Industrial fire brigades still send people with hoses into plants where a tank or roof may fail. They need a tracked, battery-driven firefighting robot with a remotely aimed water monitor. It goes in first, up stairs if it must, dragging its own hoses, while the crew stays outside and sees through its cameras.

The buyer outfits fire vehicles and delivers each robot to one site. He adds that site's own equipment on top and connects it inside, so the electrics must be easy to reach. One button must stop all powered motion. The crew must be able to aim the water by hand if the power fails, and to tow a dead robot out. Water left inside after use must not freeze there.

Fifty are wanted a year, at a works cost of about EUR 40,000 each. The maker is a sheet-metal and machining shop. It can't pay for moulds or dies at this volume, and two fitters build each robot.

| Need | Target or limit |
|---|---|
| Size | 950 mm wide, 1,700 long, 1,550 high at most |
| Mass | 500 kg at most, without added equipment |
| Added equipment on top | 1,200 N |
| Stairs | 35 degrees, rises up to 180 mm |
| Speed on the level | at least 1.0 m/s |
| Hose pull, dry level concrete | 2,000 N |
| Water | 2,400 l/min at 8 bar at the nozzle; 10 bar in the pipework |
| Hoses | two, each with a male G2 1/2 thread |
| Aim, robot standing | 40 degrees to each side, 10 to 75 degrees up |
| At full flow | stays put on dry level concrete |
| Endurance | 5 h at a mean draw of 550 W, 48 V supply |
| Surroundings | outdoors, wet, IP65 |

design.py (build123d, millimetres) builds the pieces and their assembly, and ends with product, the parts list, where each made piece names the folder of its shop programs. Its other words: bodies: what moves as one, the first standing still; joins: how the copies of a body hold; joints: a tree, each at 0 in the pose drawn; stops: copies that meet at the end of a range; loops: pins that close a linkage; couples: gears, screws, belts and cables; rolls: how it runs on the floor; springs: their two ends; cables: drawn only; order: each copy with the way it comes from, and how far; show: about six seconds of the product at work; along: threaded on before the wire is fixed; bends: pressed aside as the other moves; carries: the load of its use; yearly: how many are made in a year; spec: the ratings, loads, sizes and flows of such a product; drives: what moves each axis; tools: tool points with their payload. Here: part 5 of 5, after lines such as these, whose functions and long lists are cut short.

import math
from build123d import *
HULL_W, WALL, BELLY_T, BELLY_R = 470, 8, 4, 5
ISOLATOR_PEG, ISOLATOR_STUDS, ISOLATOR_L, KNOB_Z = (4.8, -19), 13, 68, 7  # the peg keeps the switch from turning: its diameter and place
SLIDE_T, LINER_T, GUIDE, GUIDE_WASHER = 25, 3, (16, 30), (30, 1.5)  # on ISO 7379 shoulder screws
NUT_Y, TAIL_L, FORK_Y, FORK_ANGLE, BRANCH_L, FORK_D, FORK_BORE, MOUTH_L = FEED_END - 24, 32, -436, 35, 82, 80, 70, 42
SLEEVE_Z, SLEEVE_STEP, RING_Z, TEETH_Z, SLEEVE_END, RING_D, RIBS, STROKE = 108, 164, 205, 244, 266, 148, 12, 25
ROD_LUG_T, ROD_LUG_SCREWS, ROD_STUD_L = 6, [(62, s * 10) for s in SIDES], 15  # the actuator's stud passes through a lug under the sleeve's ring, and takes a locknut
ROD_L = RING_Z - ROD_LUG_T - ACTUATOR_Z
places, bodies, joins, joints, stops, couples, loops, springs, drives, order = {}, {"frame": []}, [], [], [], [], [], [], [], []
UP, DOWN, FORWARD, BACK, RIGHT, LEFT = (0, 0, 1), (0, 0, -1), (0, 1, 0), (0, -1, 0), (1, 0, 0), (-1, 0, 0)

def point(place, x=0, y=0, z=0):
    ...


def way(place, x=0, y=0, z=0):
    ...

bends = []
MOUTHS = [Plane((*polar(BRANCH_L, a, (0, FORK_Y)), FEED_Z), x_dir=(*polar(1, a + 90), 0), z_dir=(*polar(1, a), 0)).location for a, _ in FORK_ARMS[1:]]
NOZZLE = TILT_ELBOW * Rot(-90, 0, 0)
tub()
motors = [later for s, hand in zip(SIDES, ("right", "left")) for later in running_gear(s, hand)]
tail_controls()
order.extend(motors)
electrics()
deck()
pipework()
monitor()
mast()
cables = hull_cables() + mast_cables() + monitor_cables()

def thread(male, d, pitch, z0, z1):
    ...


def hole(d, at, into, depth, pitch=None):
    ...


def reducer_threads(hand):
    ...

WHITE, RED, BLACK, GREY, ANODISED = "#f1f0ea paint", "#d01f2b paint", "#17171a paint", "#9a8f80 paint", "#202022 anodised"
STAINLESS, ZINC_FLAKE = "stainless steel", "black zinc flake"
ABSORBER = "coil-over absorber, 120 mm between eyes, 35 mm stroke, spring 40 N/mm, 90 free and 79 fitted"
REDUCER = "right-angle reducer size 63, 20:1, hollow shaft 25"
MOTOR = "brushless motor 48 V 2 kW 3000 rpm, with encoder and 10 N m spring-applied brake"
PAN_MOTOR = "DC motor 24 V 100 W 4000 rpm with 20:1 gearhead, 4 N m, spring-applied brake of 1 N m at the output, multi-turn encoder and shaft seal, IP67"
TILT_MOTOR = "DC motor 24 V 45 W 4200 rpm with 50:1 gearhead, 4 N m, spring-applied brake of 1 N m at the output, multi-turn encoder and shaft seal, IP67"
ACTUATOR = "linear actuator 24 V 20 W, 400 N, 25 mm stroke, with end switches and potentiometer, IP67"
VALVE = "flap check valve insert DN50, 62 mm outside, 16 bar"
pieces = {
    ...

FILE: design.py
    "Locknut M10": {"bought": "ISO7040 M10", "finish": ZINC_FLAKE},
    "Locknut M5": {"bought": "ISO7040 M5", "finish": ZINC_FLAKE},
    "Dome nut, thread lock": {"bought": "DIN1587 M12", "finish": STAINLESS},
    "Tension locknut": {"bought": "ISO4035 M12", "finish": ZINC_FLAKE},
    "Guide nut": {"bought": "ISO4035 M12", "finish": ZINC_FLAKE},
    "Gland nut": {"bought": "ISO4035 M16x1.5", "finish": STAINLESS},
    "Lamp nut": {"bought": "ISO4035 M16x1.5", "finish": ZINC_FLAKE},
    "Wheel bearing inner ring": {"bought": "ball bearing 6204-2RS C3, 20 x 47 x 14", "grams": 37, "finish": "steel"},
    "Wheel bearing outer ring": {"bought": "ball bearing 6204-2RS C3, 20 x 47 x 14", "grams": 69, "finish": "steel"},
    "Roller bearing inner ring": {"bought": "ball bearing 6001-2RS C3, 12 x 28 x 8", "grams": 8, "finish": "steel"},
    "Roller bearing outer ring": {"bought": "ball bearing 6001-2RS C3, 12 x 28 x 8", "grams": 14, "finish": "steel"},
    "Worm bearing inner ring": {"bought": "angular contact ball bearing 7001-2RS, 12 x 28 x 8", "grams": 8, "finish": "steel"},
    "Worm bearing outer ring": {"bought": "angular contact ball bearing 7001-2RS, 12 x 28 x 8", "grams": 16, "finish": "steel"},
    "Idler bearing inner ring": {"bought": "ball bearing 6207-2RS C3, 35 x 72 x 17", "grams": 102, "finish": "steel"},
    "Idler bearing outer ring": {"bought": "ball bearing 6207-2RS C3, 35 x 72 x 17", "grams": 188, "finish": "steel"},
    "Drive bearing inner ring": {"bought": "ball bearing 6207-2RS, 35 x 72 x 17", "grams": 102, "finish": "steel"},
    "Drive bearing outer ring": {"bought": "ball bearing 6207-2RS, 35 x 72 x 17", "grams": 188, "finish": "steel"},
    "Swivel bearing inner ring": {"bought": "ball bearing 6915-2RS, 75 x 105 x 16", "grams": 130, "finish": "steel"},
    "Swivel bearing outer ring": {"bought": "ball bearing 6915-2RS, 75 x 105 x 16", "grams": 235, "finish": "steel"},
    "Guide washer": {"bought": "PTFE-lined thrust washer 16 x 30 x 1.5", "finish": "bronze", "grams": 5, "material": "phosphor bronze"},
    "Stop ring": {"bought": "thick washer DIN 7349, 5.3 x 15 x 2", "finish": STAINLESS, "grams": 2.4, "material": "stainless steel 304"},
    "Worm shim": {"bought": "shim washer DIN 988, 20 x 28 x 0.5", "finish": STAINLESS, "grams": 1.2, "material": "stainless steel 304"},
    "Stop pin": {"bought": "hardened dowel pin ISO 8734 10 x 36", "finish": STAINLESS, "grams": 22, "material": "stainless steel 420"},
    "Eye pin": {"bought": "hardened dowel pin ISO 8734 10 x 36", "finish": STAINLESS, "grams": 22, "material": "stainless steel 420"},
    "Circlip": {"bought": "circlip DIN 472 62 x 2", "finish": STAINLESS, "grams": 12, "material": "stainless spring steel 301", "flexible": True},
    "End washer": {"bought": "washer DIN 440, 13.5 x 44 x 4", "finish": "zinc steel", "grams": 43, "material": "steel"},
    "Cross pin": {"bought": "slotted spring pin ISO 8752 4 x 30", "finish": STAINLESS, "grams": 1.9, "material": "stainless spring steel 301"},
    "Standoff": {"bought": "STANDOFF M3x10"},
    "Gland M16": {"bought": "GLAND M16", "finish": "black plastic"},
    "Gland M12": {"bought": "GLAND M12", "finish": "black plastic"},
    "Face O-ring": {"bought": "ORING 76x2", "material": "rubber EPDM"},
    "Riser O-ring": {"bought": "ORING 76x2", "material": "rubber EPDM"},
    "Swivel O-ring": {"bought": "ORING 68x2.5", "material": "rubber EPDM"},
    "Cap O-ring": {"bought": "ORING 112x2", "material": "rubber NBR"},
    "Barrel O-ring": {"bought": "ORING 30x2", "material": "rubber NBR"},
    "Sleeve O-ring": {"bought": "ORING 66x2", "material": "rubber EPDM"},
    "Foot O-ring": {"bought": "ORING 30x2", "material": "rubber EPDM"},
    "Brim O-ring": {"bought": "ORING 168x2", "material": "rubber EPDM"},
    "Lid O-ring": {"bought": "ORING 110x2", "material": "rubber EPDM"},
    "Driver box cord": {"bought": "endless round cord 2 mm, 452 long", "finish": "black rubber", "grams": 1.7, "material": "rubber EPDM"},
    "Keypad box cord": {"bought": "endless round cord 2 mm, 477 long", "finish": "black rubber", "grams": 1.7, "material": "rubber EPDM"},
    "Mast grommet": {"bought": "flanged rubber cable bush 24 x 16 x 15", "finish": "black rubber", "grams": 6, "material": "rubber EPDM"},
    "Cable sleeve": {"bought": "rubber cable sleeve 12 x 9 x 22", "finish": "black rubber", "grams": 2, "material": "rubber EPDM"},
    "Shaft seal": {"bought": "double-lip shaft seal 35 x 55 x 8", "finish": "black rubber", "grams": 20, "material": "rubber NBR"},
    "Worm seal": {"bought": "double-lip shaft seal 12 x 22 x 7, stainless spring", "finish": "black rubber", "grams": 4, "material": "rubber NBR"},
    "Hose gasket": {"bought": "flat hose gasket for G2 1/2, 76 x 62 x 3", "finish": "black rubber", "grams": 5, "material": "rubber EPDM"},
    "Bonded seal": {"bought": "bonded seal M14, 14.7 x 22 x 1.5, with EPDM lip", "finish": STAINLESS, "grams": 2, "material": "stainless steel 316"},
    "Screw seal": {"bought": "bonded seal M5, 5.7 x 10 x 1, with EPDM lip", "finish": STAINLESS, "grams": 0.3, "material": "stainless steel 316"},
    "Wear ring": {"bought": "split PTFE guide ring 70 x 73 x 8", "finish": "#6b4f2a plastic", "grams": 6, "material": "PTFE", "flexible": True},
    "Shaft key": {"bought": "parallel key DIN 6885 A 8 x 7 x 50", "finish": "steel", "grams": 21, "material": "steel C45"},
    "Spigot key": {"bought": "parallel key DIN 6885 A 6 x 6 x 18", "finish": "steel", "grams": 5, "material": "stainless steel 316"},
    "Pivot bush": {"bought": "oiled bronze bush 20 x 24 x 40", "finish": "bronze", "grams": 40, "material": "sintered bronze"},
    "Guide screw": {"bought": "shoulder screw ISO 7379 16 x 30, M12", "finish": ZINC_FLAKE, "grams": 98, "material": "steel", "threads": [thread(True, 12, 1.75, -GUIDE[1], -GUIDE[1] - 18)]},
    "Buffer": {"bought": "polyurethane buffer sleeve 30 x 20 x 40, 90 Shore A", "finish": "black rubber", "grams": 19, "material": "TPU"},
    "Absorber rod": {"bought": ABSORBER, "finish": BLACK, "grams": 70},
    "Absorber body": {"bought": ABSORBER, "finish": BLACK, "grams": 140},
    "Absorber spring": {"bought": ABSORBER, "finish": BLACK, "grams": 100, "material": "spring steel"},
    "Track": {"bought": "endless rubber track 150 x 56 x 56, aramid cord, steel-cored lugs", "finish": "#45423e rubber", "grams": 19000, "material": "rubber NR"},
    "Right reducer": {"bought": REDUCER, "finish": "aluminium", "grams": 4200, "threads": reducer_threads(1)},
    "Left reducer": {"bought": REDUCER, "finish": "aluminium", "grams": 4200, "threads": reducer_threads(-1)},
    "Reducer wheel": {"bought": REDUCER, "finish": "steel", "grams": 2000},
    "Reducer worm": {"bought": REDUCER, "finish": "steel", "grams": 500},
    "Track motor": {"bought": MOTOR, "finish": BLACK, "grams": 8500},
    "Track motor rotor": {"bought": MOTOR, "finish": "steel", "grams": 3500},
    "Worm wheel": {"bought": "throated worm wheel CuSn12, module 2, 50 teeth, for a right-hand worm 2 x 22.4 x 1 of DIN 3976, bore 75 H7 with keyway", "finish": "bronze", "grams": 650, "material": "phosphor bronze"},
    "Pan gearmotor": {"bought": PAN_MOTOR, "finish": BLACK, "grams": 1050},
    "Pan gearmotor shaft": {"bought": PAN_MOTOR, "finish": "steel", "grams": 30},
    "Tilt gearmotor": {"bought": TILT_MOTOR, "finish": BLACK, "grams": 1000},
    "Tilt gearmotor shaft": {"bought": TILT_MOTOR, "finish": "steel", "grams": 30},
    "Pan handwheel": {"bought": "two-spoke handwheel 160, bore 12, folding grip", "finish": "black plastic", "grams": 300, "material": "PA6-GF30"},
    "Tilt handwheel": {"bought": "two-spoke handwheel 160, bore 12, folding grip, folded", "finish": "black plastic", "grams": 300, "material": "PA6-GF30"},
    "Nozzle actuator": {"bought": ACTUATOR, "finish": "aluminium", "grams": 420, "threads": [thread(False, 6, 1, 0, 14)]},
    "Nozzle actuator rod": {"bought": ACTUATOR, "finish": "stainless steel", "grams": 40, "threads": [thread(True, 5, 0.8, ROD_L, ROD_L + ROD_STUD_L)]},
    "Pressure gauge": {"bought": "pressure gauge 50 mm, 16 bar, M14 x 1.5 at the back", "finish": "stainless steel", "grams": 110, "threads": [thread(True, 14, 1.5, 0, -10)]},
    "Drain cock": {"bought": "drain cock M14 x 1.5", "finish": "brass", "grams": 50, "threads": [thread(True, 14, 1.5, 0, -10)]},
    "Drain valve": {"bought": "automatic drain valve M14 x 1.5, shuts at 0.3 bar", "finish": "brass", "grams": 22, "threads": [thread(True, 14, 1.5, 0, -10)]},
    "Feed elbow": {"bought": "butt-weld elbow EN 10253, 90 deg, 88.9 x 3.2", "finish": "stainless steel", "grams": 810, "material": "stainless steel 304"},
    "Check valve seat": {"bought": VALVE, "finish": "black plastic", "grams": 40},
    "Check valve flap": {"bought": VALVE, "finish": "black plastic", "grams": 25},
    "Battery": {"bought": "lithium-ion battery 48 V 72 Ah, 150 A and 250 A peak, with protection board, thermistor and fused charge lead", "finish": "#27476e paint", "grams": 34000},
    "Battery gauge": {"bought": "battery gauge 48 V, snap-in 48 x 24", "finish": "#12402a plastic", "grams": 25},
    "Keypad readout": {"bought": "bar readout 5 V with serial input, snap-in 42 x 12", "finish": "#2fb3b0 plastic", "grams": 10},
    "Power button": {"bought": "latching push button 22 mm, 48 V 3 A, IP67", "finish": "stainless steel", "grams": 40, "threads": [thread(True, 22, 1.5, 0, -16)]},
    "Isolator switch": {"bought": "battery master switch 60 V 300 A, breaks under load, neck 22 mm, IP67", "finish": "black plastic", "grams": 240,
                        "threads": [thread(True, 22, 1.5, -BELLY_T, KNOB_Z - 1), hole(4, (0, 0, KNOB_Z + 7), DOWN, 10)]},
    "Isolator knob": {"bought": "knob 33 mm for an 8 mm square spindle", "finish": "#6b1414 plastic", "grams": 11, "material": "PA6-GF30"},
    "Charge socket": {"bought": "four-pole charge and brake release socket 22 mm, 60 V 20 A, with screw cap, IP67", "finish": "black plastic", "grams": 30, "threads": [thread(True, 22, 1.5, 0, -16)]},
    "Vent": {"bought": "membrane vent M22 x 1.5 with relief valve, IP67", "finish": "black plastic", "grams": 14, "threads": [thread(True, 22, 1.5, 0, -12)]},
    "Feed socket": {"bought": "four-pole panel socket 22 mm, 24 V 16 A, IP67", "finish": "black plastic", "grams": 22, "threads": [thread(True, 22, 1.5, 0, -12), thread(True, 20, 1, 3, 12)]},
    "Feed plug": {"bought": "four-pole angled plug with cord grip, keyed, 24 V 16 A, IP67", "finish": "black plastic", "grams": 30, "threads": [thread(False, 20, 1, 3, 12)]},
    "Cable clip": {"bought": "cushioned P-clip for a 6 mm cable and an M4 screw, stainless band 10 wide", "finish": STAINLESS, "grams": 4},
    "Stop button": {"bought": "emergency stop button, 60 mm mushroom, two NC contacts, IP67", "finish": "#b3141c plastic", "grams": 110, "threads": [thread(True, 22, 1.5, 0, -16)]},
    "Key": {"bought": "push button 16 mm, 24 V, IP67", "finish": "#d9d6d2 plastic", "grams": 10, "threads": [thread(True, 16, 1, 0, -12)]},
    "Pilot lamp": {"bought": "LED pilot lamp 12 mm, 5 V, IP67", "finish": "#2f8f7a plastic", "grams": 6, "threads": [thread(True, 12, 1, 0, -10)]},
    "Panel nut M22": {"bought": "panel nut M22 x 1.5", "finish": "zinc steel", "grams": 5, "threads": [thread(False, 22, 1.5, 0, 3)]},
    "Panel nut M16": {"bought": "panel nut M16 x 1", "finish": "zinc steel", "grams": 3, "threads": [thread(False, 16, 1, 0, 3)]},
    "Panel nut M12": {"bought": "panel nut M12 x 1", "finish": "zinc steel", "grams": 2, "threads": [thread(False, 12, 1, 0, 3)]},
    "Lamp module": {"bought": "sealed LED lamp module 12 V 10 W, 56 mm", "finish": "clear", "grams": 70},
    "Rear camera": {"bought": "bullet camera 12 V, 16 mm, IP67", "finish": "black plastic", "grams": 30},
    "Side camera": {"bought": "bullet camera 12 V, 16 mm, IP67", "finish": "light grey plastic", "grams": 30},

    "Front camera": {"bought": "bullet camera 12 V, 16 mm, IP67", "finish": "black plastic", "grams": 30},
    "Thermal camera": {"bought": "thermal camera 12 V, 16 mm, IP67", "finish": "light grey plastic", "grams": 35},
    "Gas sensor": {"bought": "gas sensor head 12 V, 16 mm", "finish": "black plastic", "grams": 45},
    "Heat sensor": {"bought": "air temperature sensor 12 V, 16 mm, with guard ring", "finish": "stainless steel", "grams": 45},
    "Video antenna": {"bought": "rod antenna 1.4 GHz, M8 stud", "finish": "black plastic", "grams": 45, "threads": [thread(True, 8, 1.25, 0, -9)]},
    "Control antenna": {"bought": "rod antenna 2.4 GHz, M8 stud", "finish": "black plastic", "grams": 15, "threads": [thread(True, 8, 1.25, 0, -9)]},
    "Satellite antenna": {"bought": "satellite antenna puck, M8 stud", "finish": "black plastic", "grams": 50, "threads": [thread(True, 8, 1.25, 0, -9)]},
    "Radio": {"bought": "radio link 12 V 8 W, video and CAN, with external antennas", "finish": "aluminium", "grams": 140},
    "Track driver": {"bought": "brushless motor driver 48 V, 60 A, 120 A peak, CAN, with brake output and safe torque off input", "finish": "aluminium", "grams": 1100},
    "Contactor": {"bought": "contactor 48 V 200 A, 12 V coil, with precharge and auxiliary contact", "finish": "black plastic", "grams": 430},
    "Safety relay": {"bought": "safety relay module, 12 V coil, force-guided contacts 4 NO and 2 NC, 60 V 2 A, with varistors", "finish": "#d8b21c plastic", "grams": 140},
    "Brake chopper": {"bought": "brake chopper 57 V, 60 A for 5 s, with resistor and thermal switch", "finish": "aluminium", "grams": 600},
    "Fuse holder": {"bought": "fuse holder 58 V, with a 150 A main fuse", "finish": "black plastic", "grams": 110},
    "Branch fuse holder": {"bought": "fuse holder 58 V, with two 80 A fuses, a 60 A fuse and a 15 A fuse", "finish": "black plastic", "grams": 130},
    "Auxiliary fuse holder": {"bought": "fuse holder 58 V, with a 15 A fuse", "finish": "black plastic", "grams": 30},
    "Converter 24 V": {"bought": "DC converter 48 V to 24 V 15 A", "finish": "aluminium", "grams": 320},
    "Converter 12 V": {"bought": "DC converter 48 V to 12 V 10 A", "finish": "aluminium", "grams": 280},
}

product = {
    "name": "Tracked firefighting robot", "yearly": 50, "pieces": pieces, "bodies": bodies, "joins": joins, "joints": joints, "stops": stops, "loops": loops,
    "couples": couples, "springs": springs, "bends": bends, "drives": drives, "cables": cables, "order": order,
    "rolls": {"along": FORWARD, "wheels": [["right sprocket", "Sprocket-1"], ["left sprocket", "Sprocket-2"]]},  # it rolls on the tracks that these drive
    "tools": [{"on": "Baffle-1", "at": point(NOZZLE, z=298), "payload_kg": 3}],  # the water that fills the tilting waterway
    "show": [{"move": {"roll": 600}, "seconds": 2}, {"move": {"pan": 40, "tilt": -40}, "seconds": 1.5}, {"move": {"sleeve": STROKE}, "seconds": 0.7},
             {"move": {"pan": -40, "tilt": -20}, "seconds": 2}, {"move": {"pan": 0, "tilt": 0, "sleeve": 0}, "seconds": 1.3}],
    "carries": [{"on": ["Deck-1"], "newtons": 1200}],
    "spec": {"grams": 386000,
             "volts": 48, "watts": 550, "run_hours": 5, "ip": 65, "use": "outdoor, wet",
             "mates": [["Inlet mouth-1", "G2 1/2"], ["Inlet mouth-2", "G2 1/2"]],
             "loads": [{"on": "Baffle-1", "newtons": 1600, "way": way(NOZZLE, z=-1), "at": point(NOZZLE, z=298)},  # the jet's reaction at 2,400 l/min
                       {"in": "Feed pipe-1", "bar": 10}],
             "flows": [{"of": "water", "bar": 8, "in": point(MOUTHS[0], z=MOUTH_L - 2), "out": point(NOZZLE, 42, 0, TEETH_Z), "open": {"right check valve": 80}, "bore": 5}]},
}
